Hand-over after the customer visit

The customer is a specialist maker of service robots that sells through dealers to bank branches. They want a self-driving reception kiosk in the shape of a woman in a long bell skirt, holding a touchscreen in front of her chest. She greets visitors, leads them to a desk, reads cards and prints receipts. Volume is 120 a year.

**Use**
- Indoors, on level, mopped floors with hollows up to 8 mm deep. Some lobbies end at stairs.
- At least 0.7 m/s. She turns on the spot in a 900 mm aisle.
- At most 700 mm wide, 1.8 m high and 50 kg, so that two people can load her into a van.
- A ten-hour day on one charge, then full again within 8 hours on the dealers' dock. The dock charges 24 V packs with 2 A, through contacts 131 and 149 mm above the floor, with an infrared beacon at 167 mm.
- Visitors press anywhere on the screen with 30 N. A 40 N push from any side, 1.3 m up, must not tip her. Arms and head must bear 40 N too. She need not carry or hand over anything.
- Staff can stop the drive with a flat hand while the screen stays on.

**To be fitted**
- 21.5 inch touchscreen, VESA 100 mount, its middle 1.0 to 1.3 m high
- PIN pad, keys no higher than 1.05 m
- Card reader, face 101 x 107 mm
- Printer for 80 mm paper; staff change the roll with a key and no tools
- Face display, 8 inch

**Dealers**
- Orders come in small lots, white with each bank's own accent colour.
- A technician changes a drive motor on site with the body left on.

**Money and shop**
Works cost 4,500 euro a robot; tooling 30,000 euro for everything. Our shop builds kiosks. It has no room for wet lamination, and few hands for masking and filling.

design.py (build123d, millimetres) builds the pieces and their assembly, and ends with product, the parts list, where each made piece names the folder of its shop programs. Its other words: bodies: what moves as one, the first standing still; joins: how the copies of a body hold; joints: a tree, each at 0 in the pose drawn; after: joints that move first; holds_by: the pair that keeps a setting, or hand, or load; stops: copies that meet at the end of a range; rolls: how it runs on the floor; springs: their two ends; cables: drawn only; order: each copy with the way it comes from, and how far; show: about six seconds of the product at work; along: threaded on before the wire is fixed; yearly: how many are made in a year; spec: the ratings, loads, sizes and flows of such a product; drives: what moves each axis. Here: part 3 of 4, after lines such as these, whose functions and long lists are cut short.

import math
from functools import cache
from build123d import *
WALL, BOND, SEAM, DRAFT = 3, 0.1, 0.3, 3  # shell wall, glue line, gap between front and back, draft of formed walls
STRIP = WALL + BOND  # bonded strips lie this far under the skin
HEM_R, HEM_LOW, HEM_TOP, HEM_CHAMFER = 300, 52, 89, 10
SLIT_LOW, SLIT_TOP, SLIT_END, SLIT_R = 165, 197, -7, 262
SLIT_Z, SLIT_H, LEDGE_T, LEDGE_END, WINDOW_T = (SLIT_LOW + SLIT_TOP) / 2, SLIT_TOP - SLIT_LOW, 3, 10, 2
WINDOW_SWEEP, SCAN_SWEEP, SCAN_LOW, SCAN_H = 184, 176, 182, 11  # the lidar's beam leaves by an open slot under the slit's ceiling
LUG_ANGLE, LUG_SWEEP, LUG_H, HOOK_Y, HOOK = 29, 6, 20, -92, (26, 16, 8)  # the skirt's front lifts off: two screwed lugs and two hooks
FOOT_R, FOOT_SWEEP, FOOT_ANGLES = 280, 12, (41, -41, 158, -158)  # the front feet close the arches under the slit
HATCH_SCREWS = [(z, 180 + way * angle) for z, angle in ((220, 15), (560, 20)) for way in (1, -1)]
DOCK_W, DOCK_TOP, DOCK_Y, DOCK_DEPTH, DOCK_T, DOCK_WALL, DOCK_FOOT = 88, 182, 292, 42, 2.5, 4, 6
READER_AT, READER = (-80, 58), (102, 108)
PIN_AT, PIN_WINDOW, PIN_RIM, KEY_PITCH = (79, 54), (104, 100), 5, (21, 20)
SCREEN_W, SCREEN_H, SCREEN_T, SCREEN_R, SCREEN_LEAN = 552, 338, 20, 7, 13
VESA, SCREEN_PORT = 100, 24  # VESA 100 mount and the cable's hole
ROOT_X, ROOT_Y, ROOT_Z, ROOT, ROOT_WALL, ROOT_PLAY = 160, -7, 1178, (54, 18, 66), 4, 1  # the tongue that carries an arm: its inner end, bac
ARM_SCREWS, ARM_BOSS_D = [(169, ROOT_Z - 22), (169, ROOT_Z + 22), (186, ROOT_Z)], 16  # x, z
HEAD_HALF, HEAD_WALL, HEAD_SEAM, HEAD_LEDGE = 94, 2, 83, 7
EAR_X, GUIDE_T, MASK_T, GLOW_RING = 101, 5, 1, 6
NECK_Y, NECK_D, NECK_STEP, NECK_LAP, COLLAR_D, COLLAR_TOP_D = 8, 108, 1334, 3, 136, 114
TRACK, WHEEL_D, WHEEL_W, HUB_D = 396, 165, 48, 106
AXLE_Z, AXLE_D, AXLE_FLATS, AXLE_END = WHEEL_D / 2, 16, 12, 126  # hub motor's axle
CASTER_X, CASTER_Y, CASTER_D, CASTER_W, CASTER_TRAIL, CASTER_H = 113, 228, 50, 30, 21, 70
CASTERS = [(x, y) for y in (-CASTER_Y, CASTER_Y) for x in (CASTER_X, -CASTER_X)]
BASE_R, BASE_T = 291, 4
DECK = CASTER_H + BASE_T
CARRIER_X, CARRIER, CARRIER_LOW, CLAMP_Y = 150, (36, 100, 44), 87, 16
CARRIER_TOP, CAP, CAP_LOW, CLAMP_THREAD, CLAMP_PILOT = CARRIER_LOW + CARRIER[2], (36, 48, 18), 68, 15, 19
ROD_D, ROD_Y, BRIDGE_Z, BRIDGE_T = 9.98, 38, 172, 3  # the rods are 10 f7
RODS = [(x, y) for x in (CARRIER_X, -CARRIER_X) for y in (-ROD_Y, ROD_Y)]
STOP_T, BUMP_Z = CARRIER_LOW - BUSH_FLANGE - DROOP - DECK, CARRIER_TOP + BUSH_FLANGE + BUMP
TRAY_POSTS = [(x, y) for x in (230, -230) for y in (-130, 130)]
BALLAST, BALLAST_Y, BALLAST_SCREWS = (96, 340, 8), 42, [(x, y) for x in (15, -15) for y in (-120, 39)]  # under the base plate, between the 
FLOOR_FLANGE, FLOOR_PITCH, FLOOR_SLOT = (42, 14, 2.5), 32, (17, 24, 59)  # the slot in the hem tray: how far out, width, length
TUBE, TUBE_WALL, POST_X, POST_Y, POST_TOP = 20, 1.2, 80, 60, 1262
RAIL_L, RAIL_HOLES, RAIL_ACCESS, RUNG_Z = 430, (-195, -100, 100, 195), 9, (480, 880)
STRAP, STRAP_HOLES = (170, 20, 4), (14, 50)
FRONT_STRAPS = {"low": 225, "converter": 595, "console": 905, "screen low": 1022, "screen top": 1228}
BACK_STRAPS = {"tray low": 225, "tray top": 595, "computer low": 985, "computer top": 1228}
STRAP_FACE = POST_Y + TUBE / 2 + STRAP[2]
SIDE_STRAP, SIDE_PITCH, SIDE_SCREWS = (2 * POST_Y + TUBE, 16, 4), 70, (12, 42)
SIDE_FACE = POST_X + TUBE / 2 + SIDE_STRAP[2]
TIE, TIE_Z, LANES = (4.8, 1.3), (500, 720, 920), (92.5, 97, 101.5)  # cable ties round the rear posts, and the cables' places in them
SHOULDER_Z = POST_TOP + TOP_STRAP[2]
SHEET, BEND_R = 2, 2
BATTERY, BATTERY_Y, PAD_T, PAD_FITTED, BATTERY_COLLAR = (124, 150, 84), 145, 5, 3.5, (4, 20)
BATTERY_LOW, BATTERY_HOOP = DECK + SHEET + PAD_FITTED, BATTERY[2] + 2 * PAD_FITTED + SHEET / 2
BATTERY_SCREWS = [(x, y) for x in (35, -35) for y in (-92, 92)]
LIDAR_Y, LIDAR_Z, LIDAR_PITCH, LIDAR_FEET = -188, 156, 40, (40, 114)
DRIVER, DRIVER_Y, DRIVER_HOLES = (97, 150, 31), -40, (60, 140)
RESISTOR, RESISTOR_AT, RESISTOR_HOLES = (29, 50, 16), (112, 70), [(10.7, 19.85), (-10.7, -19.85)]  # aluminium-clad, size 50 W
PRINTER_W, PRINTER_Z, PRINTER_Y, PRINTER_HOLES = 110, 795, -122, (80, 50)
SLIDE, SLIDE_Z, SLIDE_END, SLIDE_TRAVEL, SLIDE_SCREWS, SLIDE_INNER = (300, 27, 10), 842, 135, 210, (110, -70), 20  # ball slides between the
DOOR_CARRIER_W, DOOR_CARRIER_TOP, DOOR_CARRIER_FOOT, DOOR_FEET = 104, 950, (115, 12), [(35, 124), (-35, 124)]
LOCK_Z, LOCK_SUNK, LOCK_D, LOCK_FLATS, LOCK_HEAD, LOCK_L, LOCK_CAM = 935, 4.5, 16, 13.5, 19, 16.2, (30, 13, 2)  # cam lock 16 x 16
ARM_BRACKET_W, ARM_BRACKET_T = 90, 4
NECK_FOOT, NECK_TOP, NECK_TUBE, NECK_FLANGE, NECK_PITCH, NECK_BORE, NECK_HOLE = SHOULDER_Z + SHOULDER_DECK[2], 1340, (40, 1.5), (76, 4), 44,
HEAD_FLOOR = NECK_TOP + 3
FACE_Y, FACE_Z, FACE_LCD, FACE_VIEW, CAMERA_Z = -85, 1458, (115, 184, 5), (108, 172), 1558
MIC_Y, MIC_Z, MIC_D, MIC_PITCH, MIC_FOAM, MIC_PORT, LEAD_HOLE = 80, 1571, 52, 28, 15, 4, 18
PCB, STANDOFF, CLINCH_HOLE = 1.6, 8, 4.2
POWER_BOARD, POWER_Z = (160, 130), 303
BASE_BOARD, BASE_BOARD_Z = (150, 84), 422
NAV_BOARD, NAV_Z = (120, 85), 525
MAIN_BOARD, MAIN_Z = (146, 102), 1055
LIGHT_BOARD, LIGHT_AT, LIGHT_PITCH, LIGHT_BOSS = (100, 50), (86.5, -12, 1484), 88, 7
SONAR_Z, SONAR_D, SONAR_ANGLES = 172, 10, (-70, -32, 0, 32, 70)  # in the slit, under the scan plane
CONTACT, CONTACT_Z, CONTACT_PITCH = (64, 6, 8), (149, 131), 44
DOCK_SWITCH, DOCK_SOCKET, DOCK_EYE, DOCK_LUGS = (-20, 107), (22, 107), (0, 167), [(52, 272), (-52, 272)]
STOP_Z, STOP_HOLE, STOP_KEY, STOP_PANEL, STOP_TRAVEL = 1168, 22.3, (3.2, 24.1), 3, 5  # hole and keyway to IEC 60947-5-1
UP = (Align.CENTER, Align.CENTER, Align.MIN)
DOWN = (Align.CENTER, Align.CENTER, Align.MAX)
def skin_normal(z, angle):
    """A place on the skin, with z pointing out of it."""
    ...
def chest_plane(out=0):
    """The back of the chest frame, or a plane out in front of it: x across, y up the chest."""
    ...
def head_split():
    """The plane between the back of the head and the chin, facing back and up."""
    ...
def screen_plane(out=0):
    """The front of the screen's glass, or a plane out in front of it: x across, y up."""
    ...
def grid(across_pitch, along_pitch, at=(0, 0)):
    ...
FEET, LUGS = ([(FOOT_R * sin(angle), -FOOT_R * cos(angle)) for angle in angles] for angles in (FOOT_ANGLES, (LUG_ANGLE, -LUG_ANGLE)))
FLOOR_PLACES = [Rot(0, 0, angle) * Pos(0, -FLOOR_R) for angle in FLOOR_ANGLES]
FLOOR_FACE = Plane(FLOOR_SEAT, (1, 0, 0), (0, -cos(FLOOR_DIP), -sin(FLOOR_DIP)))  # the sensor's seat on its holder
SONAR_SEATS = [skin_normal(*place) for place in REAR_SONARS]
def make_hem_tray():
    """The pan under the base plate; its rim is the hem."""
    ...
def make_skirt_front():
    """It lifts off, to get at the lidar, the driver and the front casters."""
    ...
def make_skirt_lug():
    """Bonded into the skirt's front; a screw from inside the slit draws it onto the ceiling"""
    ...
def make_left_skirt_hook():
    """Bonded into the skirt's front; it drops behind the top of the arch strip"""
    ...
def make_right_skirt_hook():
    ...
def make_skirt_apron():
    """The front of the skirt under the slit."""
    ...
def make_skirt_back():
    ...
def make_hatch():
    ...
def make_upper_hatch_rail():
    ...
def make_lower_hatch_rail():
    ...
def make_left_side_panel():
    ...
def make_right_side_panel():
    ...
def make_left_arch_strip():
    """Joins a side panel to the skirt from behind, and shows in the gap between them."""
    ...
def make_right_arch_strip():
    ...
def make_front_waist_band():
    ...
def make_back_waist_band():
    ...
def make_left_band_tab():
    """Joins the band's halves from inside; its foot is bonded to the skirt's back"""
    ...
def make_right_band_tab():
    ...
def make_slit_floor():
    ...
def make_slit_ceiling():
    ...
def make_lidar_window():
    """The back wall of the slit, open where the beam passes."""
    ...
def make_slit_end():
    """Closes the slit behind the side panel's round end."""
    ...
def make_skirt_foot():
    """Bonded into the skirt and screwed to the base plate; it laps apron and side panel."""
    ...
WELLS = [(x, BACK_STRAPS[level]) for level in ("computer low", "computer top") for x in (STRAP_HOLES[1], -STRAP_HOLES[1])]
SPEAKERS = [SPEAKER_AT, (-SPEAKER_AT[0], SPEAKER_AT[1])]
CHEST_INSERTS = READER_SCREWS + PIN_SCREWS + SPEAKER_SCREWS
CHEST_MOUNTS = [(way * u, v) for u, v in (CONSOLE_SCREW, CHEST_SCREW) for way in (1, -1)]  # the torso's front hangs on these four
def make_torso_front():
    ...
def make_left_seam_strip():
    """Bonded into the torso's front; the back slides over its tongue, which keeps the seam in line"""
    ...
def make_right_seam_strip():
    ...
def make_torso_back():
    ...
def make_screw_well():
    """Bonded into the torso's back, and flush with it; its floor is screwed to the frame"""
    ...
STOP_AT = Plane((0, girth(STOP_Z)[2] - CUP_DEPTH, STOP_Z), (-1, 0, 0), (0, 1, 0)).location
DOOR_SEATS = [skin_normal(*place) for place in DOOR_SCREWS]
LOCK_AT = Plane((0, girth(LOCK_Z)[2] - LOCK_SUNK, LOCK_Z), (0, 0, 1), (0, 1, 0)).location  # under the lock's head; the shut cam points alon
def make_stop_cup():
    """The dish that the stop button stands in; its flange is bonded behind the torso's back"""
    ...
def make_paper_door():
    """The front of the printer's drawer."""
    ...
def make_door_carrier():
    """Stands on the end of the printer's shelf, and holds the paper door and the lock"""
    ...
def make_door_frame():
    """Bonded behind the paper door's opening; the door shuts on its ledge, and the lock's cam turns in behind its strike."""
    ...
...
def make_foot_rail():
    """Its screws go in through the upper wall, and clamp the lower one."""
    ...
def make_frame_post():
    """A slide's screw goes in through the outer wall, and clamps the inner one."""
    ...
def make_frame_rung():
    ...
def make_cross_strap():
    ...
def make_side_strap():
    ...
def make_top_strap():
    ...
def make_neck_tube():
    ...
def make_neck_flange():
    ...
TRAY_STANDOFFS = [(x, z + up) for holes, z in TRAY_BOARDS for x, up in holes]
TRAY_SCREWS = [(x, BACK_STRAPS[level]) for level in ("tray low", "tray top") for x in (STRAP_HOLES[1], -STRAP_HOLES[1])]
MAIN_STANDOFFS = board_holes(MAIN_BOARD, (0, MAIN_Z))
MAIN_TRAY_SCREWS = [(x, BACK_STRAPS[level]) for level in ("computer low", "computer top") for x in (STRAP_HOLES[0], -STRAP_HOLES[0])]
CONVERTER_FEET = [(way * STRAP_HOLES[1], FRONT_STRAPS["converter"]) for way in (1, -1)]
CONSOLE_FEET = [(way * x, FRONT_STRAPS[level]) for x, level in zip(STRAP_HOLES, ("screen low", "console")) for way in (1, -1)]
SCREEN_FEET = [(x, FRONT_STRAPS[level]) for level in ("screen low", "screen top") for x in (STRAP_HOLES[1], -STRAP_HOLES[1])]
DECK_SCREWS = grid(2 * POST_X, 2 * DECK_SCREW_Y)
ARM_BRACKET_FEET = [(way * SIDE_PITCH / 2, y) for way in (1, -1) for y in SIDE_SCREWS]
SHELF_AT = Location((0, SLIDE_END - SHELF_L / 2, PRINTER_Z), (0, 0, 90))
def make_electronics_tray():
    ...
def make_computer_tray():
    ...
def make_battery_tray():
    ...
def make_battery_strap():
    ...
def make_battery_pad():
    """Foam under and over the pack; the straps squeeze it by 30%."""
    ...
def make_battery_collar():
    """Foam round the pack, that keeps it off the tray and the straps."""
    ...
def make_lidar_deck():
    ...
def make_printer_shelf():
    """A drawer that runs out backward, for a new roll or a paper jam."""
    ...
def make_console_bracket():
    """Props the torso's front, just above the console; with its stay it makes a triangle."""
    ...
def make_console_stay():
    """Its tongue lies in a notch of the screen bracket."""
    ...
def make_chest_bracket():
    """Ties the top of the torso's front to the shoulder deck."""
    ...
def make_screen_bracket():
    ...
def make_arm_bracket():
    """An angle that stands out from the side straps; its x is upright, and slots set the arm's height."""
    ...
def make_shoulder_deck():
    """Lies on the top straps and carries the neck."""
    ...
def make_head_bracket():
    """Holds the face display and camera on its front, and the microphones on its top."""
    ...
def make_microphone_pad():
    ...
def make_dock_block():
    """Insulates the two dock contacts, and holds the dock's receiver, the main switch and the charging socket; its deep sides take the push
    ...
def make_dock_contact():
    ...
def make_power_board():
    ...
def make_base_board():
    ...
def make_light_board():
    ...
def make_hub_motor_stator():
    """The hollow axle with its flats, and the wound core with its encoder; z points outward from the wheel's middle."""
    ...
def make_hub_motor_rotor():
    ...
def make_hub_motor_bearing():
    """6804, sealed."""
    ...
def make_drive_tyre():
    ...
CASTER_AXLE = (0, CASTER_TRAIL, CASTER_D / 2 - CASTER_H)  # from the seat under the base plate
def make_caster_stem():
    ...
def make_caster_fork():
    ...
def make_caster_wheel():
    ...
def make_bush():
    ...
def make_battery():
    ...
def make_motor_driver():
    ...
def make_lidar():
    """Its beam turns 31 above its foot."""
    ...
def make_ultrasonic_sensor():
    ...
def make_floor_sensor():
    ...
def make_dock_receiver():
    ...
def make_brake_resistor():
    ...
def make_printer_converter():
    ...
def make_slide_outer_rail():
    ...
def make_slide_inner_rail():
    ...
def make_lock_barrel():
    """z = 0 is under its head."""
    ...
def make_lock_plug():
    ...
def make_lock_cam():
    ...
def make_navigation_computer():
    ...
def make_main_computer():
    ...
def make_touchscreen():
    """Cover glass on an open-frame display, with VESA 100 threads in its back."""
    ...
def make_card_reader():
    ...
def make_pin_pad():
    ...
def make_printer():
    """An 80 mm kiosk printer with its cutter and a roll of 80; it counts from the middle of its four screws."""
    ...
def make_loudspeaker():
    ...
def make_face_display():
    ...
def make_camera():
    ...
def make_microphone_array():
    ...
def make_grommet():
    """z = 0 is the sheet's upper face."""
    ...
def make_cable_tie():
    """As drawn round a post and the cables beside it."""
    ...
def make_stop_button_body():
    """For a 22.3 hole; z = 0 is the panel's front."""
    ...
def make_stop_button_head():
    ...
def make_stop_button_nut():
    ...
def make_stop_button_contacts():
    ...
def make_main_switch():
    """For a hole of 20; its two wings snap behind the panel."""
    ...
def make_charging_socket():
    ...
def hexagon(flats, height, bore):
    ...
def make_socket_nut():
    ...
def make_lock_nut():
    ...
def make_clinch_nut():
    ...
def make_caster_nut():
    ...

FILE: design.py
def make_tray_standoff():
    with BuildPart() as standoff:
        add(hexagon(7, 15, 4))
        Cylinder(2, 7, align=UP)
        Cylinder(2, 8, align=DOWN)
    return standoff.part


@cache
def button_screw(d, length):
    """ISO 7380."""
    across_head, high, key = {3: (5.7, 1.65, 2), 4: (7.6, 2.2, 2.5), 6: (10.5, 3.3, 4)}[d]
    with BuildPart() as screw:
        with BuildSketch(Plane.XZ):
            with BuildLine():
                Polyline((0.7 * key, high), (0, high), (0, -length), (d / 2, -length), (d / 2, 0), (across_head / 2, 0), (across_head / 2, 0.15 * high))
                RadiusArc((across_head / 2, 0.15 * high), (0.7 * key, high), -0.6 * across_head)
            make_face()
        revolve(axis=Axis.Z)
        with BuildSketch(Plane.XY.offset(high)):
            RegularPolygon(key / 2, 6, major_radius=False)
        extrude(amount=-0.6 * high, mode=Mode.SUBTRACT)
    return screw.part


@cache
def cap_screw(d, length):
    """ISO 4762."""
    across_head, key = {4: (7, 3), 6: (10, 5)}[d]
    with BuildPart() as screw:
        Cylinder(across_head / 2, d, align=UP)
        chamfer(screw.edges().sort_by(Axis.Z)[-1], 0.4)
        Cylinder(d / 2, length, align=DOWN)
        with BuildSketch(Plane.XY.offset(d)):
            RegularPolygon(key / 2, 6, major_radius=False)
        extrude(amount=-0.55 * d, mode=Mode.SUBTRACT)
    return screw.part


@cache
def insert(d, length):
    """Brass heat-set insert."""
    with BuildPart() as bush:
        Cylinder(d / 2 + 0.5, length, align=DOWN)
        Hole(d / 2)
    return bush.part


@cache
def make_board_standoff():
    return sleeve(CLINCH_HOLE, 3, STANDOFF)


# ======== Assembly

FLIP = Rot(180, 0, 0)
SIDES = {"left": 1, "right": -1}
FRONT = Plane((0, -STRAP_FACE, 0), (1, 0, 0), (0, -1, 0)).location  # the faces of the frame's straps: x across, y up, z out
BACK = Plane((0, STRAP_FACE, 0), (-1, 0, 0), (0, 1, 0)).location
DOCK = Plane((0, DOCK_Y, 0), (-1, 0, 0), (0, 1, 0)).location
CHEST, SCREEN = chest_plane().location, screen_plane().location
FACE_AT = Plane((0, FACE_Y, FACE_Z), (1, 0, 0), (0, -1, 0)).location
WHEELS = [Location((side * TRACK / 2, 0, AXLE_Z), (0, side * 90, 0)) for side in SIDES.values()]
SWIVELS = [Location((x, y, CASTER_H), (0, 0, 0 if y < 0 else 180)) for x, y in CASTERS]
POSTS = grid(2 * POST_X, 2 * POST_Y)
SONARS = [Rot(0, 0, angle) * Location((0, WINDOW_T + BOND - SLIT_R, SONAR_Z), (90, 0, 0)) for angle in SONAR_ANGLES]
SONARS += [seat * Pos(0, 0, -STRIP - BOND) for seat in SONAR_SEATS]
FLOOR_HOLDERS = [Pos(0, 0, CASTER_H) * place for place in FLOOR_PLACES]
SLIDES = [Plane((side * (POST_X - TUBE / 2), SLIDE_END, SLIDE_Z), (0, 1, 0), (-side, 0, 0)).location for side in SIDES.values()]
LIGHTS = [Plane((side * (LIGHT_AT[0] - LIGHT_BOSS - PCB), *LIGHT_AT[1:]), (0, side, 0), (side, 0, 0)).location for side in SIDES.values()]
FLANKS = [Plane((side * SIDE_FACE, 0, ROOT_Z), (0, 0, -side), (side, 0, 0)).location for side in SIDES.values()]  # the side straps' faces
ARM_SEATS = [Location((side * x, ROOT_Y, z), (-90, 0, 0)) for side in SIDES.values() for x, z in ARM_SCREWS]
HATCH_SEATS = [skin_normal(*place) for place in HATCH_SCREWS]
CONTACT_SCREWS = [(way * CONTACT_PITCH / 2, z) for z in CONTACT_Z for way in (1, -1)]


def on_right(place):
    """Where the mirrored piece of a left one stands."""
    (x, y, z), (tilt, lean, turn) = place.position, place.orientation
    return Location((-x, y, z), (tilt, -lean, -turn))


def ear_plane(side, out, thickness):
    return Plane.YZ.offset(side * (HEAD_HALF + 1 + out + thickness / 2) - thickness / 2).location


if __name__ == "__main__":
    m3x6, m3x8, m4x6, m4x8, m4x10, m4x12, m6x12 = (button_screw(*size) for size in ((3, 6), (3, 8), (4, 6), (4, 8), (4, 10), (4, 12), (6, 12)))
    carrier, cap, rod, bush, spring = make_wheel_carrier(), make_axle_cap(), make_guide_rod(), make_bush(), make_wheel_spring()
    stator, rotor, bearing, tyre = make_hub_motor_stator(), make_hub_motor_rotor(), make_hub_motor_bearing(), make_drive_tyre()
    stem, fork, roller, nut = make_caster_stem(), make_caster_fork(), make_caster_wheel(), make_caster_nut()
    stop, stop_sleeve, spacer, standoff = make_droop_stop(), make_stop_sleeve(), make_tray_standoff(), make_board_standoff()
    rail, post, rung, strap, top_strap = make_foot_rail(), make_frame_post(), make_frame_rung(), make_cross_strap(), make_top_strap()
    pad, battery_strap, contact, sonar = make_battery_pad(), make_battery_strap(), make_dock_contact(), make_ultrasonic_sensor()
    foot, slit_end, well, speaker, flange = make_skirt_foot(), make_slit_end(), make_screw_well(), make_loudspeaker(), make_neck_flange()
    light, diffuser, ear_mask = make_light_board(), make_ear_diffuser(), make_ear_mask()
    side_strap, arm_bracket, tie = make_side_strap(), make_arm_bracket(), make_cable_tie()
    holder, floor_sensor, lug = make_floor_sensor_holder(), make_floor_sensor(), make_skirt_lug()
    outer_rail, inner_rail, clinch_nut = make_slide_outer_rail(), make_slide_inner_rail(), make_clinch_nut()

    assembly = Compound(children=[
        Pos(0, 0, CASTER_H) * make_base_plate(),  # Base plate-1
        Pos(0, BALLAST_Y, CASTER_H - BALLAST[2]) * make_ballast_plate(),  # Ballast plate-1
        *[Pos(x, y, CASTER_H - BALLAST[2]) * FLIP * m4x12 for x, y in BALLAST_SCREWS],  # Ballast screw, thread lock
        make_hem_tray(),  # Hem tray-1
        *[Pos(x, y, CASTER_H) * FLIP * spacer for x, y in TRAY_POSTS],  # Hem standoff
        *[Pos(x, y, HEM_LOW) * FLIP * m4x8 for x, y in TRAY_POSTS],  # Hem screw
        *[place * stem for place in SWIVELS],  # Caster stem
        *[place * fork for place in SWIVELS],  # Caster fork
        *[place * Location(CASTER_AXLE, (0, 90, 0)) * roller for place in SWIVELS],  # Caster wheel
        *[Pos(x, y, DECK) * nut for x, y in CASTERS],  # Caster nut
        *[place * holder for place in FLOOR_HOLDERS],  # Floor sensor holder
        *[place * FLOOR_FACE.location * floor_sensor for place in FLOOR_HOLDERS],  # Floor sensor
        *[Pos(x, y, CASTER_H - FLOOR_FLANGE[2]) * FLIP * m4x6 for x, y in FLOOR_FEET],  # Holder screw

        *[Pos(x, y, DECK) * rod for x, y in RODS],  # Guide rod
        *[Pos(x, y, CASTER_H) * FLIP * m6x12 for x, y in RODS],  # Rod screw, thread lock
        *[Pos(x, y, DECK) * stop for x, y in RODS],  # Droop stop
        *[Pos(x, y, BUMP_Z) * stop for x, y in RODS],  # Bump stop
        *[Pos(x, y, BUMP_Z + STOP_T) * stop_sleeve for x, y in RODS],  # Stop sleeve
        *[Pos(x, y, CARRIER_TOP) * spring for x, y in RODS],  # Wheel spring
        Pos(0, 0, BRIDGE_Z) * make_rod_bridge(),  # Rod bridge-1
        *[Pos(x, y, BRIDGE_Z + BRIDGE_T) * m6x12 for x, y in RODS],  # Bridge screw, thread lock
        *[Pos(side * CARRIER_X, 0, CARRIER_LOW) * carrier for side in SIDES.values()],  # Wheel carrier
        *[Pos(x, y, CARRIER_TOP) * bush for x, y in RODS],  # Upper bush
        *[Pos(x, y, CARRIER_LOW) * FLIP * bush for x, y in RODS],  # Lower bush
        *[Pos(side * CARRIER_X, 0, CAP_LOW) * cap for side in SIDES.values()],  # Axle cap
        *[Pos(x, y, CAP_LOW) * FLIP * cap_screw(6, 30) for x, y in grid(2 * CARRIER_X, 2 * CLAMP_Y)],  # Clamp screw, thread lock
        *[place * stator for place in WHEELS],  # Hub motor stator
        *[place * rotor for place in WHEELS],  # Hub motor rotor
        *[place * Pos(0, 0, z) * bearing for place in WHEELS for z in (12, -19)],  # Hub motor bearing
        *[place * tyre for place in WHEELS],  # Drive tyre

        Pos(0, DRIVER_Y, DECK) * make_motor_driver(),  # Motor driver-1
        *[Pos(x, y, DECK + 3) * m4x8 for x, y in DRIVER_FEET],  # Driver screw
        Pos(*RESISTOR_AT, DECK) * make_brake_resistor(),  # Brake resistor-1
        *[Pos(x, y, DECK + SHEET) * m3x6 for x, y in RESISTOR_FEET],  # Resistor screw
        Location((0, BATTERY_Y, DECK), (0, 0, 90)) * make_battery_tray(),  # Battery tray-1
        *[Pos(0, BATTERY_Y, z) * pad for z in (DECK + SHEET, BATTERY_LOW + BATTERY[2])],  # Battery pad
        Pos(0, BATTERY_Y, BATTERY_LOW) * make_battery(),  # Battery-1
        Pos(0, BATTERY_Y, BATTERY_LOW) * make_battery_collar(),  # Battery collar-1
        *[Pos(x, BATTERY_Y, DECK + SHEET) * battery_strap for x, _ in BATTERY_SCREWS[::2]],  # Battery strap
        *[Pos(x, y, DECK + 2 * SHEET) * m4x10 for x, y in BATTERY_FEET],  # Battery screw, thread lock
        Location((0, LIDAR_Y, DECK), (0, 0, 90)) * make_lidar_deck(),  # Lidar deck-1
        *[Pos(x, y, DECK + SHEET) * m4x8 for x, y in LIDAR_DECK_FEET],  # Lidar deck screw
        Pos(0, LIDAR_Y, LIDAR_Z) * make_lidar(),  # Lidar-1
        *[Pos(x, LIDAR_Y + y, LIDAR_Z - SHEET) * FLIP * m3x6 for x, y in grid(LIDAR_PITCH, LIDAR_PITCH)],  # Lidar screw
        make_dock_block(),  # Dock block-1
        *[Pos(x, y, DECK + DOCK_FOOT) * m4x10 for x, y in DOCK_LUGS],  # Dock screw
        *[DOCK * Pos(0, z) * contact for z in CONTACT_Z],  # Dock contact
        *[DOCK * Pos(x, z, -DOCK_T) * FLIP * m3x8 for x, z in CONTACT_SCREWS],  # Contact screw
        DOCK * Pos(-DOCK_SWITCH[0], DOCK_SWITCH[1]) * make_main_switch(),  # Main switch-1
        DOCK * Pos(-DOCK_SOCKET[0], DOCK_SOCKET[1]) * make_charging_socket(),  # Charging socket-1
        DOCK * Pos(-DOCK_SOCKET[0], DOCK_SOCKET[1], -DOCK_T) * FLIP * make_socket_nut(),  # Socket nut-1
        DOCK * Pos(*DOCK_EYE, -DOCK_T - BOND) * make_dock_receiver(),  # Dock receiver-1

        *[Location((side * POST_X, -RAIL_L / 2, DECK + TUBE / 2), (-90, 0, 0)) * rail for side in SIDES.values()],  # Foot rail
        *[Pos(x, y, DECK + TUBE_WALL) * cap_screw(4, 6) for x, y in RAIL_SCREWS],  # Rail screw, thread lock
        *[Location((x, y, DECK + TUBE), (0, 0, 180 * (x < 0))) * post for x, y in POSTS],  # Frame post
        *[Location((side * POST_X, -RUNG_L / 2, z), (-90, 0, 0)) * rung for side in SIDES.values() for z in RUNG_Z],  # Frame rung
        *[FRONT * Pos(0, z, -STRAP[2]) * strap for z in FRONT_STRAPS.values()],  # Front strap
        *[BACK * Pos(0, z, -STRAP[2]) * strap for z in BACK_STRAPS.values()],  # Back strap
        *[Pos(side * POST_X, 0, POST_TOP) * top_strap for side in SIDES.values()],  # Top strap
        *[place * Location((way * SIDE_PITCH / 2, 0, -SIDE_STRAP[2]), (0, 0, 90)) * side_strap for place in FLANKS for way in (1, -1)],  # Side strap
        *[Location((x, y, z), (0, 180 * (x < 0), 0)) * tie for x, y in POSTS[::2] for z in TIE_Z],  # Cable tie
        BACK * make_electronics_tray(),  # Electronics tray-1

        *[BACK * Pos(x, z, SHEET) * m4x8 for x, z in TRAY_SCREWS],  # Tray screw
        *[BACK * Pos(x, z) * standoff for x, z in TRAY_STANDOFFS + MAIN_STANDOFFS],  # Board standoff
        *[BACK * Pos(x, z, STANDOFF + PCB) * m3x6 for x, z in TRAY_STANDOFFS + MAIN_STANDOFFS],  # Board screw
        BACK * Pos(0, POWER_Z, STANDOFF) * make_power_board(),  # Power board-1
        BACK * Pos(0, BASE_BOARD_Z, STANDOFF) * make_base_board(),  # Base board-1
        BACK * Pos(0, NAV_Z, STANDOFF) * make_navigation_computer(),  # Navigation computer-1
        BACK * make_computer_tray(),  # Computer tray-1
        *[BACK * Pos(x, z, SHEET) * m4x8 for x, z in MAIN_TRAY_SCREWS],  # Computer tray screw
        BACK * Pos(0, MAIN_Z, STANDOFF) * make_main_computer(),  # Main computer-1
        FRONT * Pos(0, FRONT_STRAPS["converter"]) * make_printer_converter(),  # Printer converter-1
        *[FRONT * Pos(x, z, SHEET) * m4x8 for x, z in CONVERTER_FEET],  # Converter screw

        make_skirt_front(),  # Skirt front-1
        make_left_skirt_hook(),  # Left skirt hook-1
        make_right_skirt_hook(),  # Right skirt hook-1
        *[Rot(0, 0, side * LUG_ANGLE - 90) * lug for side in SIDES.values()],  # Skirt lug
        *[Pos(x, y, SLIT_TOP + LEDGE_T) * FLIP * insert(4, 8) for x, y in LUGS],  # Lug insert
        *[Pos(x, y, SLIT_TOP) * FLIP * m4x10 for x, y in LUGS],  # Lug screw
        make_skirt_apron(),  # Skirt apron-1
        make_skirt_back(),  # Skirt back-1
        make_left_side_panel(),  # Left side panel-1
        make_right_side_panel(),  # Right side panel-1
        make_left_arch_strip(),  # Left arch strip-1
        make_right_arch_strip(),  # Right arch strip-1
        make_front_waist_band(),  # Front waist band-1
        make_back_waist_band(),  # Back waist band-1
        make_left_band_tab(),  # Left band tab-1
        make_right_band_tab(),  # Right band tab-1
        Pos(0, 0, SLIT_LOW - LEDGE_T) * make_slit_floor(),  # Slit floor-1
        Pos(0, 0, SLIT_TOP) * make_slit_ceiling(),  # Slit ceiling-1
        Rot(0, 0, -WINDOW_SWEEP / 2) * make_lidar_window(),  # Lidar window-1
        *[Location((0, 0, SLIT_Z), (0, turn, 0)) * slit_end for turn in (0, 180)],  # Slit end
        *[place * sonar for place in SONARS],  # Ultrasonic sensor
        *[Rot(0, 0, angle - 90) * foot for angle in FOOT_ANGLES],  # Skirt foot
        *[Pos(x, y, DECK) * FLIP * insert(4, 8) for x, y in FEET],  # Foot insert
        *[Pos(x, y, CASTER_H) * FLIP * m4x10 for x, y in FEET],  # Skirt screw
        make_hatch(),  # Hatch-1
        make_lower_hatch_rail(),  # Lower hatch rail-1
        make_upper_hatch_rail(),  # Upper hatch rail-1
        *[place * Pos(0, 0, -STRIP - 0.2) * insert(4, 5) for place in HATCH_SEATS],  # Hatch insert
        *[place * m4x8 for place in HATCH_SEATS],  # Hatch screw

        *[place * outer_rail for place in SLIDES],  # Slide outer rail
        *[place * Pos(y - SLIDE_END, 0, -TUBE_WALL) * FLIP * cap_screw(4, 6) for place in SLIDES for y in (POST_Y, -POST_Y)],  # Post screw, thread lock
        *[place * inner_rail for place in SLIDES],  # Slide inner rail
        *[place * Pos(y - SLIDE_END, 0, SLIDE[2] - 1) * FLIP * m4x6 for place in SLIDES for y in SLIDE_SCREWS],  # Slide screw, thread lock
        *[place * Pos(y - SLIDE_END, 0, SLIDE[2] + SHEET) * clinch_nut for place in SLIDES for y in SLIDE_SCREWS],  # Shelf nut
        SHELF_AT * make_printer_shelf(),  # Printer shelf-1
        Pos(0, PRINTER_Y, PRINTER_Z) * make_printer(),  # Receipt printer-1
        *[Pos(x, PRINTER_Y + y, PRINTER_Z - SHEET) * FLIP * m4x8 for x, y in grid(*PRINTER_HOLES)],  # Printer screw
        make_door_carrier(),  # Door carrier-1
        *[Pos(x, y, PRINTER_Z) * FLIP * insert(4, 8) for x, y in DOOR_FEET],  # Carrier insert
        *[Pos(x, y, PRINTER_Z - SHEET) * FLIP * m4x8 for x, y in DOOR_FEET],  # Carrier screw
        LOCK_AT * make_lock_barrel(),  # Lock barrel-1
        LOCK_AT * make_lock_plug(),  # Lock plug-1
        LOCK_AT * Pos(0, 0, -WALL) * FLIP * make_lock_nut(),  # Lock nut-1
        LOCK_AT * make_lock_cam(),  # Lock cam-1

        make_console_bracket(),  # Console bracket-1
        make_console_stay(),  # Console stay-1
        make_screen_bracket(),  # Screen bracket-1
        *[FRONT * Pos(x, z, SHEET) * m4x8 for x, z in CONSOLE_FEET + SCREEN_FEET],  # Bracket screw, thread lock
        Pos(0, 0, SHOULDER_Z) * make_shoulder_deck(),  # Shoulder deck-1
        make_chest_bracket(),  # Chest bracket-1
        *[Pos(x, y, NECK_FOOT + SHEET * (y < 0)) * m4x10 for x, y in DECK_SCREWS],  # Deck screw, thread lock
        *[place * arm_bracket for place in FLANKS],  # Arm bracket
        *[place * Pos(u, v, ARM_BRACKET_T) * m4x10 for place in FLANKS for u, v in ARM_BRACKET_FEET],  # Flank screw, thread lock
        make_torso_front(),  # Torso front-1
        make_left_seam_strip(),  # Left seam strip-1
        make_right_seam_strip(),  # Right seam strip-1
        make_slot_bezel(),  # Slot bezel-1
        make_chest_frame(),  # Chest frame-1
        make_chest_plate(),  # Chest plate-1
        *[CHEST * Pos(place) * FLIP * insert(3, 4) for place in CHEST_INSERTS],  # Chest insert
        *[CHEST * Pos(*place, -SHEET) * FLIP * m3x6 for place in CHEST_INSERTS],  # Chest screw
        *[CHEST * Pos(place) * FLIP * insert(4, 5) for place in CHEST_MOUNTS],  # Mount insert
        *[CHEST * Pos(*place, -2 * SHEET) * FLIP * m4x8 for place in CHEST_MOUNTS[:2]],  # Console screw
        *[CHEST * Pos(*place, -SHEET) * FLIP * m4x6 for place in CHEST_MOUNTS[2:]],  # Mount screw
        CHEST * Pos(READER_AT) * make_card_reader(),  # Card reader-1
        CHEST * Pos(PIN_AT) * make_pin_pad(),  # PIN pad-1
        *[CHEST * Pos(place) * speaker for place in SPEAKERS],  # Loudspeaker
        SCREEN * make_screen_housing(),  # Screen housing-1
        SCREEN * make_touchscreen(),  # Touchscreen-1
        *[SCREEN * Pos(*place, -SCREEN_T - SHEET) * FLIP * m4x12 for place in grid(VESA, VESA)],  # Screen screw
        make_torso_back(),  # Torso back-1
        *[BACK * Location((x, z, SHEET), (0, 0, 180 * (x < 0))) * well for x, z in WELLS],  # Screw well
        *[BACK * Pos(x, z, SHEET + 3) * m4x10 for x, z in WELLS],  # Well screw
        make_door_frame(),  # Door frame-1
        make_paper_door(),  # Paper door-1
        *[place * Pos(0, 0, -STRIP - 0.2) * insert(4, 5) for place in DOOR_SEATS],  # Door insert
        *[place * m4x8 for place in DOOR_SEATS],  # Door screw
        make_stop_cup(),  # Stop cup-1
        STOP_AT * make_stop_button_body(),  # Stop button body-1
        STOP_AT * make_stop_button_head(),  # Stop button head-1
        STOP_AT * Pos(0, 0, -STOP_PANEL) * FLIP * make_stop_button_nut(),  # Stop button nut-1
        STOP_AT * make_stop_button_contacts(),  # Stop button contacts-1

        UPPER_ARM_AT * make_left_upper_arm(),  # Left upper arm-1
        make_left_elbow(),  # Left elbow-1
        FOREARM_AT * make_left_forearm(),  # Left forearm-1
        on_right(UPPER_ARM_AT) * make_right_upper_arm(),  # Right upper arm-1
        make_right_elbow(),  # Right elbow-1
        on_right(FOREARM_AT) * make_right_forearm(),  # Right forearm-1
        *[place * insert(6, 10) for place in ARM_SEATS],  # Arm insert
        *[place * Pos(0, 0, ARM_BRACKET_T) * m6x12 for place in ARM_SEATS],  # Arm screw

        *[Pos(0, NECK_Y, z) * flange for z in (NECK_FOOT, NECK_TOP - NECK_FLANGE[1])],  # Neck flange
        Pos(0, NECK_Y, NECK_FOOT + NECK_FLANGE[1]) * make_neck_tube(),  # Neck tube-1
        *[Pos(x, y, SHOULDER_Z) * FLIP * m4x10 for x, y in NECK_SCREWS],  # Neck screw, thread lock
        make_neck_collar(),  # Neck collar-1
        CHIN_AT * make_chin(),  # Chin-1
        make_head_bracket(),  # Head bracket-1
        *[Pos(x, y, HEAD_FLOOR + SHEET) * m4x10 for x, y in NECK_SCREWS],  # Head screw, thread lock
        FACE_AT * make_face_display(),  # Face display-1
        FACE_AT * Pos(0, 0, FACE_LCD[2]) * make_face_mask(),  # Face mask-1
        FACE_AT * Pos(0, CAMERA_Z - FACE_Z) * make_camera(),  # Camera-1
        Pos(0, MIC_Y, MIC_Z) * make_grommet(),  # Grommet-1
        Pos(0, MIC_Y, MIC_Z) * make_microphone_pad(),  # Microphone pad-1
        Pos(0, MIC_Y, MIC_Z + MIC_FOAM) * make_microphone_array(),  # Microphone array-1
        make_left_head_frame(),  # Left head frame-1
        make_right_head_frame(),  # Right head frame-1
        head_split().location * make_head_back(),  # Head back-1
        *[place * Pos(0, 0, -HEAD_WALL - 0.3) * insert(3, 4) for place in HEAD_SEATS],  # Head back insert
        *[place * m3x6 for place in HEAD_SEATS],  # Head back screw
        make_visor(),  # Visor-1
        *[place * light for place in LIGHTS],  # Light board
        *[place * Pos(way * LIGHT_PITCH / 2, 0, PCB) * FLIP * insert(3, 4) for place in LIGHTS for way in (1, -1)],  # Light insert
        *[place * Pos(way * LIGHT_PITCH / 2, 0) * FLIP * m3x6 for place in LIGHTS for way in (1, -1)],  # Light screw
        make_left_ear_bezel(),  # Left ear bezel-1
        make_right_ear_bezel(),  # Right ear bezel-1
        *[ear_plane(side, 0, GUIDE_T) * diffuser for side in SIDES.values()],  # Ear diffuser
        *[ear_plane(side, GUIDE_T, MASK_T) * ear_mask for side in SIDES.values()],  # Ear mask
    ])


# ======== Product

def made(name, material, finish, folder=None, **more):
    return {name: {"folder": folder or name.lower().replace(" ", "_"), "material": material, "finish": finish, **more}}


def bought(name, what, finish, material, grams, threads=None):
    return {name: {"bought": what, "finish": finish, "material": material, "grams": grams, **({"threads": threads} if threads else {})}}


def standard(what, *names):
    return {name: {"bought": what} for name in names}


def tapped(d, places, start, end, male=False, pitch=None):
    """Threads along z."""
    return [{"male": male, "d": d, "pitch": pitch or {3: 0.5, 4: 0.7, 6: 1, 10: 1.5}[d], "from": [*place, start], "to": [*place, end]} for place in places]


def copies(name, *numbers):
    """The names of all copies up to one number, or from a first to a last."""
    return [f"{name}-{k}" for k in range(numbers[0] if len(numbers) > 1 else 1, numbers[-1] + 1)]


def put(what, way, travel):
    return {"put": [what] if isinstance(what, str) else what, "from": [round(c, 4) + 0 for c in Vector(way).normalized()], "travel": travel}


def slide_in(what, *moves):
    return {"put": [what] if isinstance(what, str) else what, "path": [[round(c, 2) + 0 for c in Vector(move)] for move in moves]}


def group(name, first, *steps):
    return {"group": name, "steps": [{"put": [first]}, *steps]}


def outward(place):
    return place.z_axis.direction


ABOVE, BELOW, AHEAD, BEHIND = Vector(0, 0, 1), Vector(0, 0, -1), Vector(0, -1, 0), Vector(0, 1, 0)
WHITE, BLUE, BLACK, FRAME_GREY, ALUMINIUM = "#f4f4f4 paint", "#1f74e0 paint", "#0c0c0e paint", "dark grey paint", "aluminium"
STEEL, ALLOY, BLOCK, PRINTED = "mild steel S235", "aluminium 5052-H32", "aluminium 6061-T6", "PA12"
HUB_MOTOR = "brushless hub servo motor 6.5 inch, 24 V 150 W, 4 N m, 12 N m peak, with magnetic encoder and rubber tyre"
CASTER = "swivel caster 50 x 30, ball race, stem M10 x 15, 40 kg"
BUSH = "flanged composite bush 10 x 12 x 9, flange 18", "tin-plated steel", "mild steel strip with sintered bronze and PTFE lining", 3.4
STOP_BUTTON = "latching emergency stop button for a 22.3 hole, 40 mm head, 2 NC"
SOCKET = "panel socket for a 5.5 x 2.5 charging plug, M12 nut, 30 V 5 A"
BALL_SLIDE = "ball-bearing drawer slide 27 x 10 x 300, opens 210, 12 kg a pair, two M4 nuts in its outer rail"
CAM_LOCK = "cam lock 16 x 16 with a flat cam of 30, quarter turn, keyed alike"
AXIS = [(0, 0)]

PIECES = {
    **made("Base plate", "stainless steel 304", "stainless steel", threads=tapped(4, BASE_THREADS, 0, BASE_T) + tapped(3, RESISTOR_FEET, 0, BASE_T)),
    **made("Ballast plate", "stainless steel 304", "stainless steel"),
    **made("Hem tray", "ABS", BLUE),
    **made("Guide rod", "stainless steel 303", "stainless steel"),
    **made("Droop stop", "rubber", "black rubber"),
    **made("Bump stop", "rubber", "black rubber", "droop_stop"),
    **made("Stop sleeve", BLOCK, ALUMINIUM),
    **made("Floor sensor holder", PRINTED, "#202022 plastic"),
    **made("Wheel spring", "spring steel", "zinc steel"),
    **made("Rod bridge", "stainless steel 304", "stainless steel"),
    **made("Wheel carrier", BLOCK, ALUMINIUM),
    **made("Axle cap", BLOCK, ALUMINIUM),
    **made("Battery tray", ALLOY, ALUMINIUM),
    **made("Battery strap", ALLOY, ALUMINIUM),
    **made("Battery pad", "foam", "dark grey foam"),
    **made("Battery collar", "foam", "dark grey foam"),
    **made("Lidar deck", ALLOY, ALUMINIUM),
    **made("Dock block", PRINTED, "#202022 plastic"),
    **made("Dock contact", "brass C360", "nickel"),
    **made("Foot rail", STEEL, FRAME_GREY),
    **made("Frame post", STEEL, FRAME_GREY),
    **made("Frame rung", STEEL, FRAME_GREY),
    **made("Front strap", STEEL, FRAME_GREY, "cross_strap"),
    **made("Back strap", STEEL, FRAME_GREY, "cross_strap"),
    **made("Top strap", STEEL, FRAME_GREY),
    **made("Side strap", STEEL, FRAME_GREY),
    **made("Electronics tray", ALLOY, ALUMINIUM),
    **made("Computer tray", ALLOY, ALUMINIUM),
    **made("Power board", "FR4", "green plastic"),
    **made("Base board", "FR4", "green plastic"),
    **made("Light board", "FR4", "white plastic"),
    **made("Skirt front", "ABS", WHITE),
    **made("Skirt lug", PRINTED, "white plastic"),
    **made("Left skirt hook", PRINTED, "white plastic"),
    **made("Right skirt hook", PRINTED, "white plastic"),
    **made("Skirt apron", "ABS", WHITE),
    **made("Skirt back", "ABS", WHITE),
    **made("Left side panel", "ABS", WHITE),
    **made("Right side panel", "ABS", WHITE),
    **made("Left arch strip", "ABS", BLUE),
    **made("Right arch strip", "ABS", BLUE),
    **made("Front waist band", "ABS", BLUE),
    **made("Back waist band", "ABS", BLUE),
    **made("Left band tab", PRINTED, "white plastic"),
    **made("Right band tab", PRINTED, "white plastic"),
    **made("Slit floor", "ABS", WHITE),
    **made("Slit ceiling", "ABS", WHITE),
    **made("Lidar window", "acrylic", "#b4b2b2 plastic"),
    **made("Slit end", PRINTED, WHITE),
    **made("Skirt foot", PRINTED, BLUE),
    **made("Hatch", "ABS", WHITE),
    **made("Lower hatch rail", PRINTED, "white plastic"),
    **made("Upper hatch rail", PRINTED, "white plastic"),
    **made("Printer shelf", ALLOY, ALUMINIUM),
    **made("Console bracket", ALLOY, ALUMINIUM),
    **made("Console stay", ALLOY, ALUMINIUM),
    **made("Chest bracket", ALLOY, ALUMINIUM),
    **made("Screen bracket", "steel DC01", BLACK),
    **made("Shoulder deck", ALLOY, ALUMINIUM),
    **made("Arm bracket", ALLOY, ALUMINIUM),
    **made("Torso front", "ABS", WHITE),
    **made("Torso back", "ABS", WHITE),
    **made("Left seam strip", PRINTED, "white plastic"),
    **made("Right seam strip", PRINTED, "white plastic"),
    **made("Slot bezel", PRINTED, BLACK),
    **made("Chest frame", "ABS", "#d2d4d8 paint"),
    **made("Chest plate", "acrylic", "#0c0c0e plastic"),
    **made("Screen housing", "ABS", "#e8e8ea paint"),
    **made("Screw well", PRINTED, "white plastic"),
    **made("Stop cup", PRINTED, "#f2c200 paint"),
    **made("Paper door", "ABS", WHITE),
    **made("Door carrier", PRINTED, "white plastic"),
    **made("Door frame", PRINTED, "white plastic"),
    **made("Left upper arm", PRINTED, WHITE),
    **made("Right upper arm", PRINTED, WHITE),
    **made("Left elbow", PRINTED, BLUE),
    **made("Right elbow", PRINTED, BLUE),
    **made("Left forearm", PRINTED, WHITE),
    **made("Right forearm", PRINTED, WHITE),
    **made("Neck flange", STEEL, FRAME_GREY),
    **made("Neck tube", STEEL, FRAME_GREY),
    **made("Neck collar", PRINTED, "#d2d4d8 paint"),
    **made("Chin", PRINTED, WHITE),
    **made("Head back", "ABS", WHITE),
    **made("Left head frame", PRINTED, WHITE),
    **made("Right head frame", PRINTED, WHITE),
    **made("Head bracket", ALLOY, "black anodised aluminium"),
    **made("Visor", "acrylic", "#08080a plastic"),  # smoked: black while the face is dark, and the lit face and the camera see through it
    **made("Face mask", "acrylic", "#0c0c0e plastic"),
    **made("Microphone pad", "foam", "dark grey foam"),
    **made("Left ear bezel", PRINTED, "#16465a paint"),
    **made("Right ear bezel", PRINTED, "#16465a paint"),
    **made("Ear diffuser", "acrylic", "#78d8ff plastic"),
    **made("Ear mask", "acrylic", "#06121c plastic"),

    **bought("Hub motor stator", HUB_MOTOR, "steel", "steel", 1150),
    **bought("Hub motor rotor", HUB_MOTOR, "#3a3a3c paint", "aluminium", 960),
    **bought("Hub motor bearing", HUB_MOTOR, "steel", "steel", 18),
    **bought("Drive tyre", HUB_MOTOR, "black rubber", "rubber", 560),
    **bought("Caster stem", CASTER, "zinc steel", "steel", 45, tapped(10, AXIS, 0, 15, male=True)),
    **bought("Caster fork", CASTER, "zinc steel", "steel", 85),
    **bought("Caster wheel", CASTER, "black rubber", "polyurethane", 55),
    **bought("Caster nut", "serrated flange nut M10, class 8, zinc plated, DIN 6923", "zinc steel", "steel", 11, tapped(10, AXIS, 0, 10)),
    **bought("Upper bush", *BUSH),
    **bought("Lower bush", *BUSH),
    **bought("Hem standoff", "brass spacer pillar M4 x 15 with a stud of 8, 7 across flats", "brass", "brass", 5.4,
             tapped(4, AXIS, 0, -8, male=True) + tapped(4, AXIS, 15, 7)),
    **bought("Motor driver", "two-channel hub servo driver 24 V, 15 A a channel and 30 A peak, RS485", "#202022 paint", "aluminium", 420),
    **bought("Brake resistor", "aluminium-clad wirewound resistor 0.68 ohm 50 W", "brass", "aluminium", 32),
    **bought("Printer converter", "DC-DC converter 18 to 36 V in, 24 V 3 A out, with remote off", ALUMINIUM, "aluminium", 150),
    **bought("Battery", "lithium polymer battery 24 V 15 Ah with protection board and thermistor, 30 A and 48 A peak", "#2858a8 plastic", "lithium polymer", 2500),
    **bought("Lidar", "360 degree lidar scanner, 25 m, 5 V 2.5 W, USB", "black plastic", "plastic", 190, tapped(3, grid(LIDAR_PITCH, LIDAR_PITCH), 0, 6)),
    **bought("Ultrasonic sensor", "ultrasonic range sensor 10 mm, 1.5 m, 5 V 0.1 W", "#b4b2b2 plastic", "plastic", 5),
    **bought("Floor sensor", "infrared time-of-flight range sensor 20 x 11 x 6, 1.2 m, 18 degree cone, 100 Hz, 5 V 0.1 W", "black plastic", "plastic", 2),
    **bought("Dock receiver", "infrared receiver for the dock's beacon, left, middle and right, 5 V 0.02 W", "black plastic", "plastic", 4),
    **bought("Main switch", "round rocker switch, hole 20, on-off, 10 A 250 V", "black plastic", "plastic", 6),
    **bought("Charging socket", SOCKET, "black plastic", "plastic", 5, tapped(12, AXIS, 0, -12, male=True, pitch=1)),
    **bought("Socket nut", SOCKET, "nickel", "brass", 2, tapped(12, AXIS, 0, 4.3, pitch=1)),
    **bought("Navigation computer", "single-board navigation computer 12 V 4 W, USB and Ethernet", "green plastic", "FR4", 110),
    **bought("Main computer", "single-board Android computer, 2 GB, 8 GB, wireless LAN, 12 V 4 W", "green plastic", "FR4", 150),
    **bought("Receipt printer", "kiosk thermal printer 80 mm with cutter and paper roll, 24 V", "#303034 plastic", "plastic", 800, tapped(4, grid(*PRINTER_HOLES), 0, 8)),
    **bought("Slide outer rail", BALL_SLIDE, "zinc steel", "steel", 89, tapped(4, [(y - SLIDE_END, 0) for y in (POST_Y, -POST_Y)], 0, 4)),
    **bought("Slide inner rail", BALL_SLIDE, "zinc steel", "steel", 67),
    **bought("Lock barrel", CAM_LOCK, "chrome", "zinc", 11.6, tapped(LOCK_D, AXIS, 0, -16, male=True, pitch=1)),
    **bought("Lock plug", CAM_LOCK, "chrome", "zinc", 9),
    **bought("Lock cam", CAM_LOCK, "zinc steel", "steel", 7.5),
    **bought("Lock nut", CAM_LOCK, "zinc steel", "steel", 2.2, tapped(LOCK_D, AXIS, 0, 2.5, pitch=1)),
    **bought("Card reader", "contactless card and identity reader, USB 5 V 1 W", "#141416 plastic", "plastic", 170),
    **bought("PIN pad", "encrypting PIN pad, 16 keys, stainless, USB 5 V 0.5 W", "#5a5a5e paint", "stainless steel", 480),
    **bought("Loudspeaker", "2 inch loudspeaker with a square flange of 52, 32 deep, 4 ohm 5 W", "black plastic", "steel", 105),
    **bought("Touchscreen", "21.5 inch open-frame capacitive touchscreen 1920 x 1080, 12 V 12 W", "#050506 plastic", "glass", 3000,
             tapped(4, grid(VESA, VESA), WALL - SCREEN_T, WALL - SCREEN_T + 9)),
    **bought("Face display", "8 inch LCD 800 x 1280, 5 V 1.5 W", "#050506 plastic", "glass", 130),
    **bought("Camera", "2 megapixel USB camera module, 5 V 0.5 W", "black plastic", "FR4", 5),
    **bought("Microphone array", "four-microphone array, USB 5 V 0.5 W", "green plastic", "FR4", 12),
    **bought("Grommet", "rubber grommet for a 12 mm hole, 12 x 8, 2 mm panel", "black rubber", "rubber", 1),
    **bought("Cable tie", "nylon tie 4.8 wide and 200 long, 220 N", "white plastic", "pa66", 1.5),
    **bought("Stop button body", STOP_BUTTON, "yellow plastic", "plastic", 14, tapped(22, AXIS, 0, -13, male=True, pitch=1.5)),
    **bought("Stop button head", STOP_BUTTON, "red plastic", "plastic", 14),
    **bought("Stop button nut", STOP_BUTTON, "black plastic", "plastic", 4, tapped(22, AXIS, 0, 6, pitch=1.5)),
    **bought("Stop button contacts", STOP_BUTTON, "grey plastic", "plastic", 28),

    **standard("ISO7380 M3x6", "Lidar screw", "Board screw", "Chest screw", "Light screw", "Head back screw", "Resistor screw"),
    **standard("ISO7380 M3x8", "Contact screw"),
    **standard("ISO7380 M4x6", "Holder screw", "Slide screw, thread lock", "Mount screw"),
    **standard("ISO7380 M4x8", "Hem screw", "Driver screw", "Lidar deck screw", "Tray screw", "Computer tray screw", "Hatch screw", "Door screw",
               "Bracket screw, thread lock", "Printer screw", "Carrier screw", "Converter screw", "Console screw"),
    **standard("ISO7380 M4x10", "Battery screw, thread lock", "Dock screw", "Skirt screw", "Deck screw, thread lock", "Well screw", "Neck screw, thread lock", "Head screw, thread lock",
               "Flank screw, thread lock", "Lug screw"),
    **standard("ISO7380 M4x12", "Screen screw", "Ballast screw, thread lock"),
    **standard("ISO7380 M6x12", "Rod screw, thread lock", "Bridge screw, thread lock", "Arm screw"),
    **standard("ISO4762 M4x6", "Rail screw, thread lock", "Post screw, thread lock"),
    **standard("ISO4762 M6x30", "Clamp screw, thread lock"),
    **standard("STANDOFF M3x8", "Board standoff"),
    **standard("CLINCH M4", "Shelf nut"),
    **standard("INSERT M3x4", "Chest insert", "Light insert", "Head back insert"),
    **standard("INSERT M4x5", "Hatch insert", "Door insert", "Mount insert"),
    **standard("INSERT M4x8", "Foot insert", "Lug insert", "Carrier insert"),
    **standard("INSERT M6x10", "Arm insert"),
}


def joined(how, piece, *others):
    return [[other, piece, how] for other in others]


def side_joins(side, k):
    """What is joined on the left (k = 1) or on the right (k = 2)."""
    pair, posts = (2 * k - 1, 2 * k), copies("Frame post", 2 * k - 1, 2 * k)
    return [
        *joined("press", f"Wheel carrier-{k}", *copies("Upper bush", *pair), *copies("Lower bush", *pair)),
        *joined("weld", f"Foot rail-{k}", *posts), *joined("weld", f"Top strap-{k}", *posts),
        *(weld for post in posts for weld in joined("weld", post, *copies("Frame rung", *pair), *copies("Side strap", *pair))),
        *joined("tie", posts[0], *copies("Cable tie", 3 * k - 2, 3 * k)),
        *joined("weld", posts[0], *copies("Back strap", len(BACK_STRAPS))), *joined("weld", posts[1], *copies("Front strap", len(FRONT_STRAPS))),
        *joined("glue", f"{side} arch strip-1", "Skirt back-1", f"{side} side panel-1"),
        *joined("glue", "Skirt front-1", f"{side} skirt hook-1", f"Skirt lug-{k}"), [f"Lug insert-{k}", f"Skirt lug-{k}", "press"],
        *joined("glue", f"{side} band tab-1", "Skirt back-1", "Front waist band-1", "Back waist band-1"), [f"{side} seam strip-1", "Torso front-1", "glue"],
        *joined("glue", f"{side} side panel-1", "Slit floor-1", "Slit ceiling-1", f"Skirt foot-{k}"),
        *joined("glue", f"Slit end-{k}", "Slit floor-1", "Slit ceiling-1"),
        ["Skirt apron-1", f"Skirt foot-{k}", "glue"], ["Skirt back-1", f"Skirt foot-{k + 2}", "glue"],
        *joined("glue", f"{side} elbow-1", f"{side} upper arm-1", f"{side} forearm-1"),
        *joined("press", f"{side} upper arm-1", *copies("Arm insert", 3 * k - 2, 3 * k)),
        *joined("glue", f"{side} head frame-1", "Chin-1", "Visor-1", f"{side} ear bezel-1"),
        *joined("press", f"{side} head frame-1", *copies("Light insert", *pair), *copies("Head back insert", *pair)),
        *joined("glue", f"Ear diffuser-{k}", f"{side} ear bezel-1", f"Ear mask-{k}"),
        [f"Neck flange-{k}", "Neck tube-1", "weld"],
    ]


def wheel_parts(k):
    return [f"Hub motor rotor-{k}", f"Drive tyre-{k}", *copies("Hub motor bearing", 2 * k - 1, 2 * k)]


def carrier_steps(k):
    pair = (2 * k - 1, 2 * k)
    return [group(f"carrier {k}", f"Wheel carrier-{k}", put(copies("Upper bush", *pair), ABOVE, 15), put(copies("Lower bush", *pair), BELOW, 15)), put(f"@carrier {k}", ABOVE, 120)]


def motor_steps(k):
    """From below, as it is changed later."""
    return [put([f"Hub motor stator-{k}", *wheel_parts(k)], BELOW, 180), put(f"Axle cap-{k}", BELOW, 100), put(copies("Clamp screw, thread lock", 2 * k - 1, 2 * k), BELOW, 110)]


def foot_steps(k, *moves):
    return [group(f"foot {k}", f"Skirt foot-{k}", put(f"Foot insert-{k}", BELOW, 10)), slide_in(f"@foot {k}", *moves)]


def floor_sensor_steps(k):
    return [group(f"floor sensor {k}", f"Floor sensor holder-{k}", put(f"Floor sensor-{k}", outward(FLOOR_HOLDERS[k - 1] * FLOOR_FACE.location), 20)),
            put(f"@floor sensor {k}", BELOW, 80), put(copies("Holder screw", 2 * k - 1, 2 * k), BELOW, 80)]


def slide_steps(side, k):
    way, pair = Vector(side, 0, 0), (2 * k - 1, 2 * k)
    return [put(copies("Shelf nut", *pair), -way, 10), put([f"Slide outer rail-{k}", f"Slide inner rail-{k}"], way, 20), put(copies("Slide screw, thread lock", *pair), way, 30)]


def arm_steps(side, k):
    way, seats = Vector(SIDES[side.lower()], 0, 0), (3 * k - 2, 3 * k)
    up, along = (Vector(way.X * w.X, w.Y, w.Z) for w in (UPPER_ARM_WAY, FOREARM_WAY))
    return [group(f"arm {k}", f"{side} upper arm-1", put(copies("Arm insert", *seats), BEHIND, 90), put(f"{side} elbow-1", -up, 30), put(f"{side} forearm-1", along, 120)),
            put(f"@arm {k}", way, 170), put(copies("Arm screw", *seats), BEHIND, 330)]


def head_side_steps(side, k):
    way, pair = Vector(SIDES[side.lower()], 0, 0), (2 * k - 1, 2 * k)
    return [group(f"head side {k}", f"{side} head frame-1", *(put(f"Head back insert-{n}", outward(HEAD_SEATS[n - 1]), 20) for n in pair),
                  put(copies("Light insert", *pair), -way, 20), put(f"Light board-{k}", -way, 30), put(copies("Light screw", *pair), -way, 20),
                  put(f"{side} ear bezel-1", way, 20), put(f"Ear diffuser-{k}", way, 20), put(f"Ear mask-{k}", way, 20)),
            put(f"@head side {k}", ABOVE, 260)]


def each_out(name, seats):
    """Copies that each come along their own seat's axis."""
    return [put(f"{name}-{k}", outward(seat), 20) for k, seat in enumerate(seats, 1)]


CHEST_OUT, SCREEN_OUT = outward(CHEST), outward(SCREEN)
FRONT_SONARS = len(SONAR_ANGLES)

ORDER = [
    {"put": ["Base plate-1"]},
    *(put([f"Caster stem-{k}", f"Caster fork-{k}", f"Caster wheel-{k}"], BELOW, 50) for k in range(1, 5)), put(copies("Caster nut", 4), ABOVE, 20),  # a spanner holds each stem
    put(copies("Guide rod", 4), ABOVE, 20), put(copies("Rod screw, thread lock", 4), BELOW, 20),  # tightened once the carriers have lined the rods up
    put(copies("Droop stop", 4), ABOVE, 110), *carrier_steps(1), *carrier_steps(2),
    put(copies("Bump stop", 4), ABOVE, 45), put(copies("Stop sleeve", 4), ABOVE, 45), put(copies("Wheel spring", 4), ABOVE, 60),
    put("Ballast plate-1", BELOW, 100), put(copies("Ballast screw, thread lock", 4), BELOW, 80),
    *(step for k in range(1, 5) for step in floor_sensor_steps(k)),
    put(copies("Hem standoff", 4), BELOW, 20), put("Hem tray-1", BELOW, 100), put(copies("Hem screw", 4), BELOW, 20),
    put("Motor driver-1", ABOVE, 100), put(copies("Driver screw", 4), ABOVE, 40), put("Brake resistor-1", ABOVE, 100), put(copies("Resistor screw", 2), ABOVE, 100),
    put("Battery tray-1", ABOVE, 100), put("Battery pad-1", ABOVE, 100), put("Battery collar-1", ABOVE, 100), put("Battery-1", ABOVE, 100),
    put("Battery pad-2", ABOVE, 20), put(copies("Battery strap", 2), ABOVE, 100), put(copies("Battery screw, thread lock", 4), ABOVE, 100),
    group("lidar", "Lidar deck-1", put("Lidar-1", ABOVE, 20), put(copies("Lidar screw", 4), BELOW, 90)),
    put("@lidar", ABOVE, 100), put(copies("Lidar deck screw", 4), ABOVE, 130),
    group("dock", "Dock block-1", put(copies("Dock contact", 2), BEHIND, 20), put(copies("Contact screw", 4), AHEAD, 60), put("Main switch-1", BEHIND, 30),
          put("Charging socket-1", BEHIND, 30), put("Socket nut-1", AHEAD, 60), put("Dock receiver-1", AHEAD, 60)),
    put("@dock", ABOVE, 100), put(copies("Dock screw", 2), ABOVE, 100),
    group("frame", "Foot rail-1", put(copies("Frame post", 2), ABOVE, 20), put(copies("Frame rung", 2), (1, 0, 0), 30), put("Top strap-1", ABOVE, 20),
          put(copies("Front strap", len(FRONT_STRAPS)), AHEAD, 170), put(copies("Back strap", len(BACK_STRAPS)), BEHIND, 170),
          put(copies("Frame post", 3, 4), (-1, 0, 0), 30), put(copies("Frame rung", 3, 4), (-1, 0, 0), 30), put("Foot rail-2", BELOW, 30), put("Top strap-2", ABOVE, 20),
          put(copies("Side strap", 2), (1, 0, 0), 20), put(copies("Side strap", 3, 4), (-1, 0, 0), 20)),
    put("@frame", ABOVE, 150), put(copies("Rail screw, thread lock", len(RAIL_SCREWS)), ABOVE, 40),
    slide_in("Rod bridge-1", ABOVE * 38, (480, 0, 0)), put(copies("Bridge screw, thread lock", 4), ABOVE, 20), *motor_steps(1), *motor_steps(2),
    group("electronics", "Electronics tray-1", put(copies("Board standoff", len(TRAY_STANDOFFS)), BEHIND, 20),
          put(["Power board-1", "Base board-1", "Navigation computer-1"], BEHIND, 20), put(copies("Board screw", len(TRAY_STANDOFFS)), BEHIND, 30)),
    put("@electronics", BEHIND, 250), put(copies("Tray screw", 4), BEHIND, 40), {"put": copies("Cable tie", 2 * len(TIE_Z)), "in_place": "tied"},
    put("Printer converter-1", AHEAD, 250), put(copies("Converter screw", 2), AHEAD, 250),

    *(group(f"{level} rail", f"{level} hatch rail-1", *(put(f"Hatch insert-{k}", outward(HATCH_SEATS[k - 1]), 20) for k in inserts))
      for level, inserts in (("Lower", (1, 2)), ("Upper", (3, 4)))),
    group("window", "Lidar window-1", *(put(f"Ultrasonic sensor-{k}", -outward(place), 20) for k, place in enumerate(SONARS[:FRONT_SONARS], 1))),
    group("band", "Back waist band-1", put(["Left band tab-1", "Right band tab-1"], AHEAD, 60), put("Front waist band-1", AHEAD, 200)),
    *(group(f"lug {k}", f"Skirt lug-{k}", put(f"Lug insert-{k}", BELOW, 10)) for k in (1, 2)),

    group("skirt front", "Skirt front-1", put("@lug 1", BEHIND, 300), put("@lug 2", BEHIND, 300), put(["Left skirt hook-1", "Right skirt hook-1"], BEHIND, 130)),
    group("skirt", "Skirt back-1", put("@Lower rail", AHEAD, 320), put("@Upper rail", AHEAD, 320), put("@band", AHEAD, 200),
          *(put(f"Ultrasonic sensor-{k}", -outward(seat), 30) for k, seat in enumerate(SONAR_SEATS, FRONT_SONARS + 1)),
          *foot_steps(3, AHEAD * 320), *foot_steps(4, AHEAD * 320),
          slide_in("Left arch strip-1", (-20, 0, 0), AHEAD * 500), slide_in("Right arch strip-1", (20, 0, 0), AHEAD * 500),
          put("Left side panel-1", (1, 0, 0), 100), put("Right side panel-1", (-1, 0, 0), 100), put("Slit ceiling-1", BELOW, 150),
          slide_in("@skirt front", ABOVE * 12, AHEAD * 320), put(copies("Lug screw", 2), BELOW, 130),
          put("@window", BELOW, 150), put(copies("Slit end", 2), BELOW, 150), put("Slit floor-1", BELOW, 150),
          *foot_steps(1, BELOW * 120), *foot_steps(2, BELOW * 120), put("Skirt apron-1", AHEAD, 100)),
    put("@skirt", ABOVE, POST_TOP), put(copies("Skirt screw", 4), BELOW, 40),

    group("door carrier", "Door carrier-1", put(copies("Carrier insert", 2), BELOW, 20), *each_out("Door insert", DOOR_SEATS),
          put(["Lock barrel-1", "Lock plug-1"], BEHIND, 40), put("Lock nut-1", AHEAD, 60), put("Lock cam-1", AHEAD, 60)),
    group("printer", "Printer shelf-1", *slide_steps(1, 1), *slide_steps(-1, 2), put("Receipt printer-1", ABOVE, 80), put(copies("Printer screw", 4), BELOW, 50),
          put("@door carrier", ABOVE, 80), put(copies("Carrier screw", 2), BELOW, 50)),
    put("@printer", BEHIND, 480), put(copies("Post screw, thread lock", 2), (1, 0, 0), 240), put(copies("Post screw, thread lock", 3, 4), (-1, 0, 0), 240),
    put(["Console bracket-1", "Screen bracket-1"], AHEAD, 250), put("Console stay-1", CHEST_OUT, 250), put(copies("Bracket screw, thread lock", 8), AHEAD, 130),
    put("Shoulder deck-1", ABOVE, 150), put("Chest bracket-1", ABOVE, 50), put(copies("Deck screw, thread lock", 4), ABOVE, 20),
    put("Arm bracket-1", (1, 0, 0), 220), put(copies("Flank screw, thread lock", 4), (1, 0, 0), 220), put("Arm bracket-2", (-1, 0, 0), 220), put(copies("Flank screw, thread lock", 5, 8), (-1, 0, 0), 220),
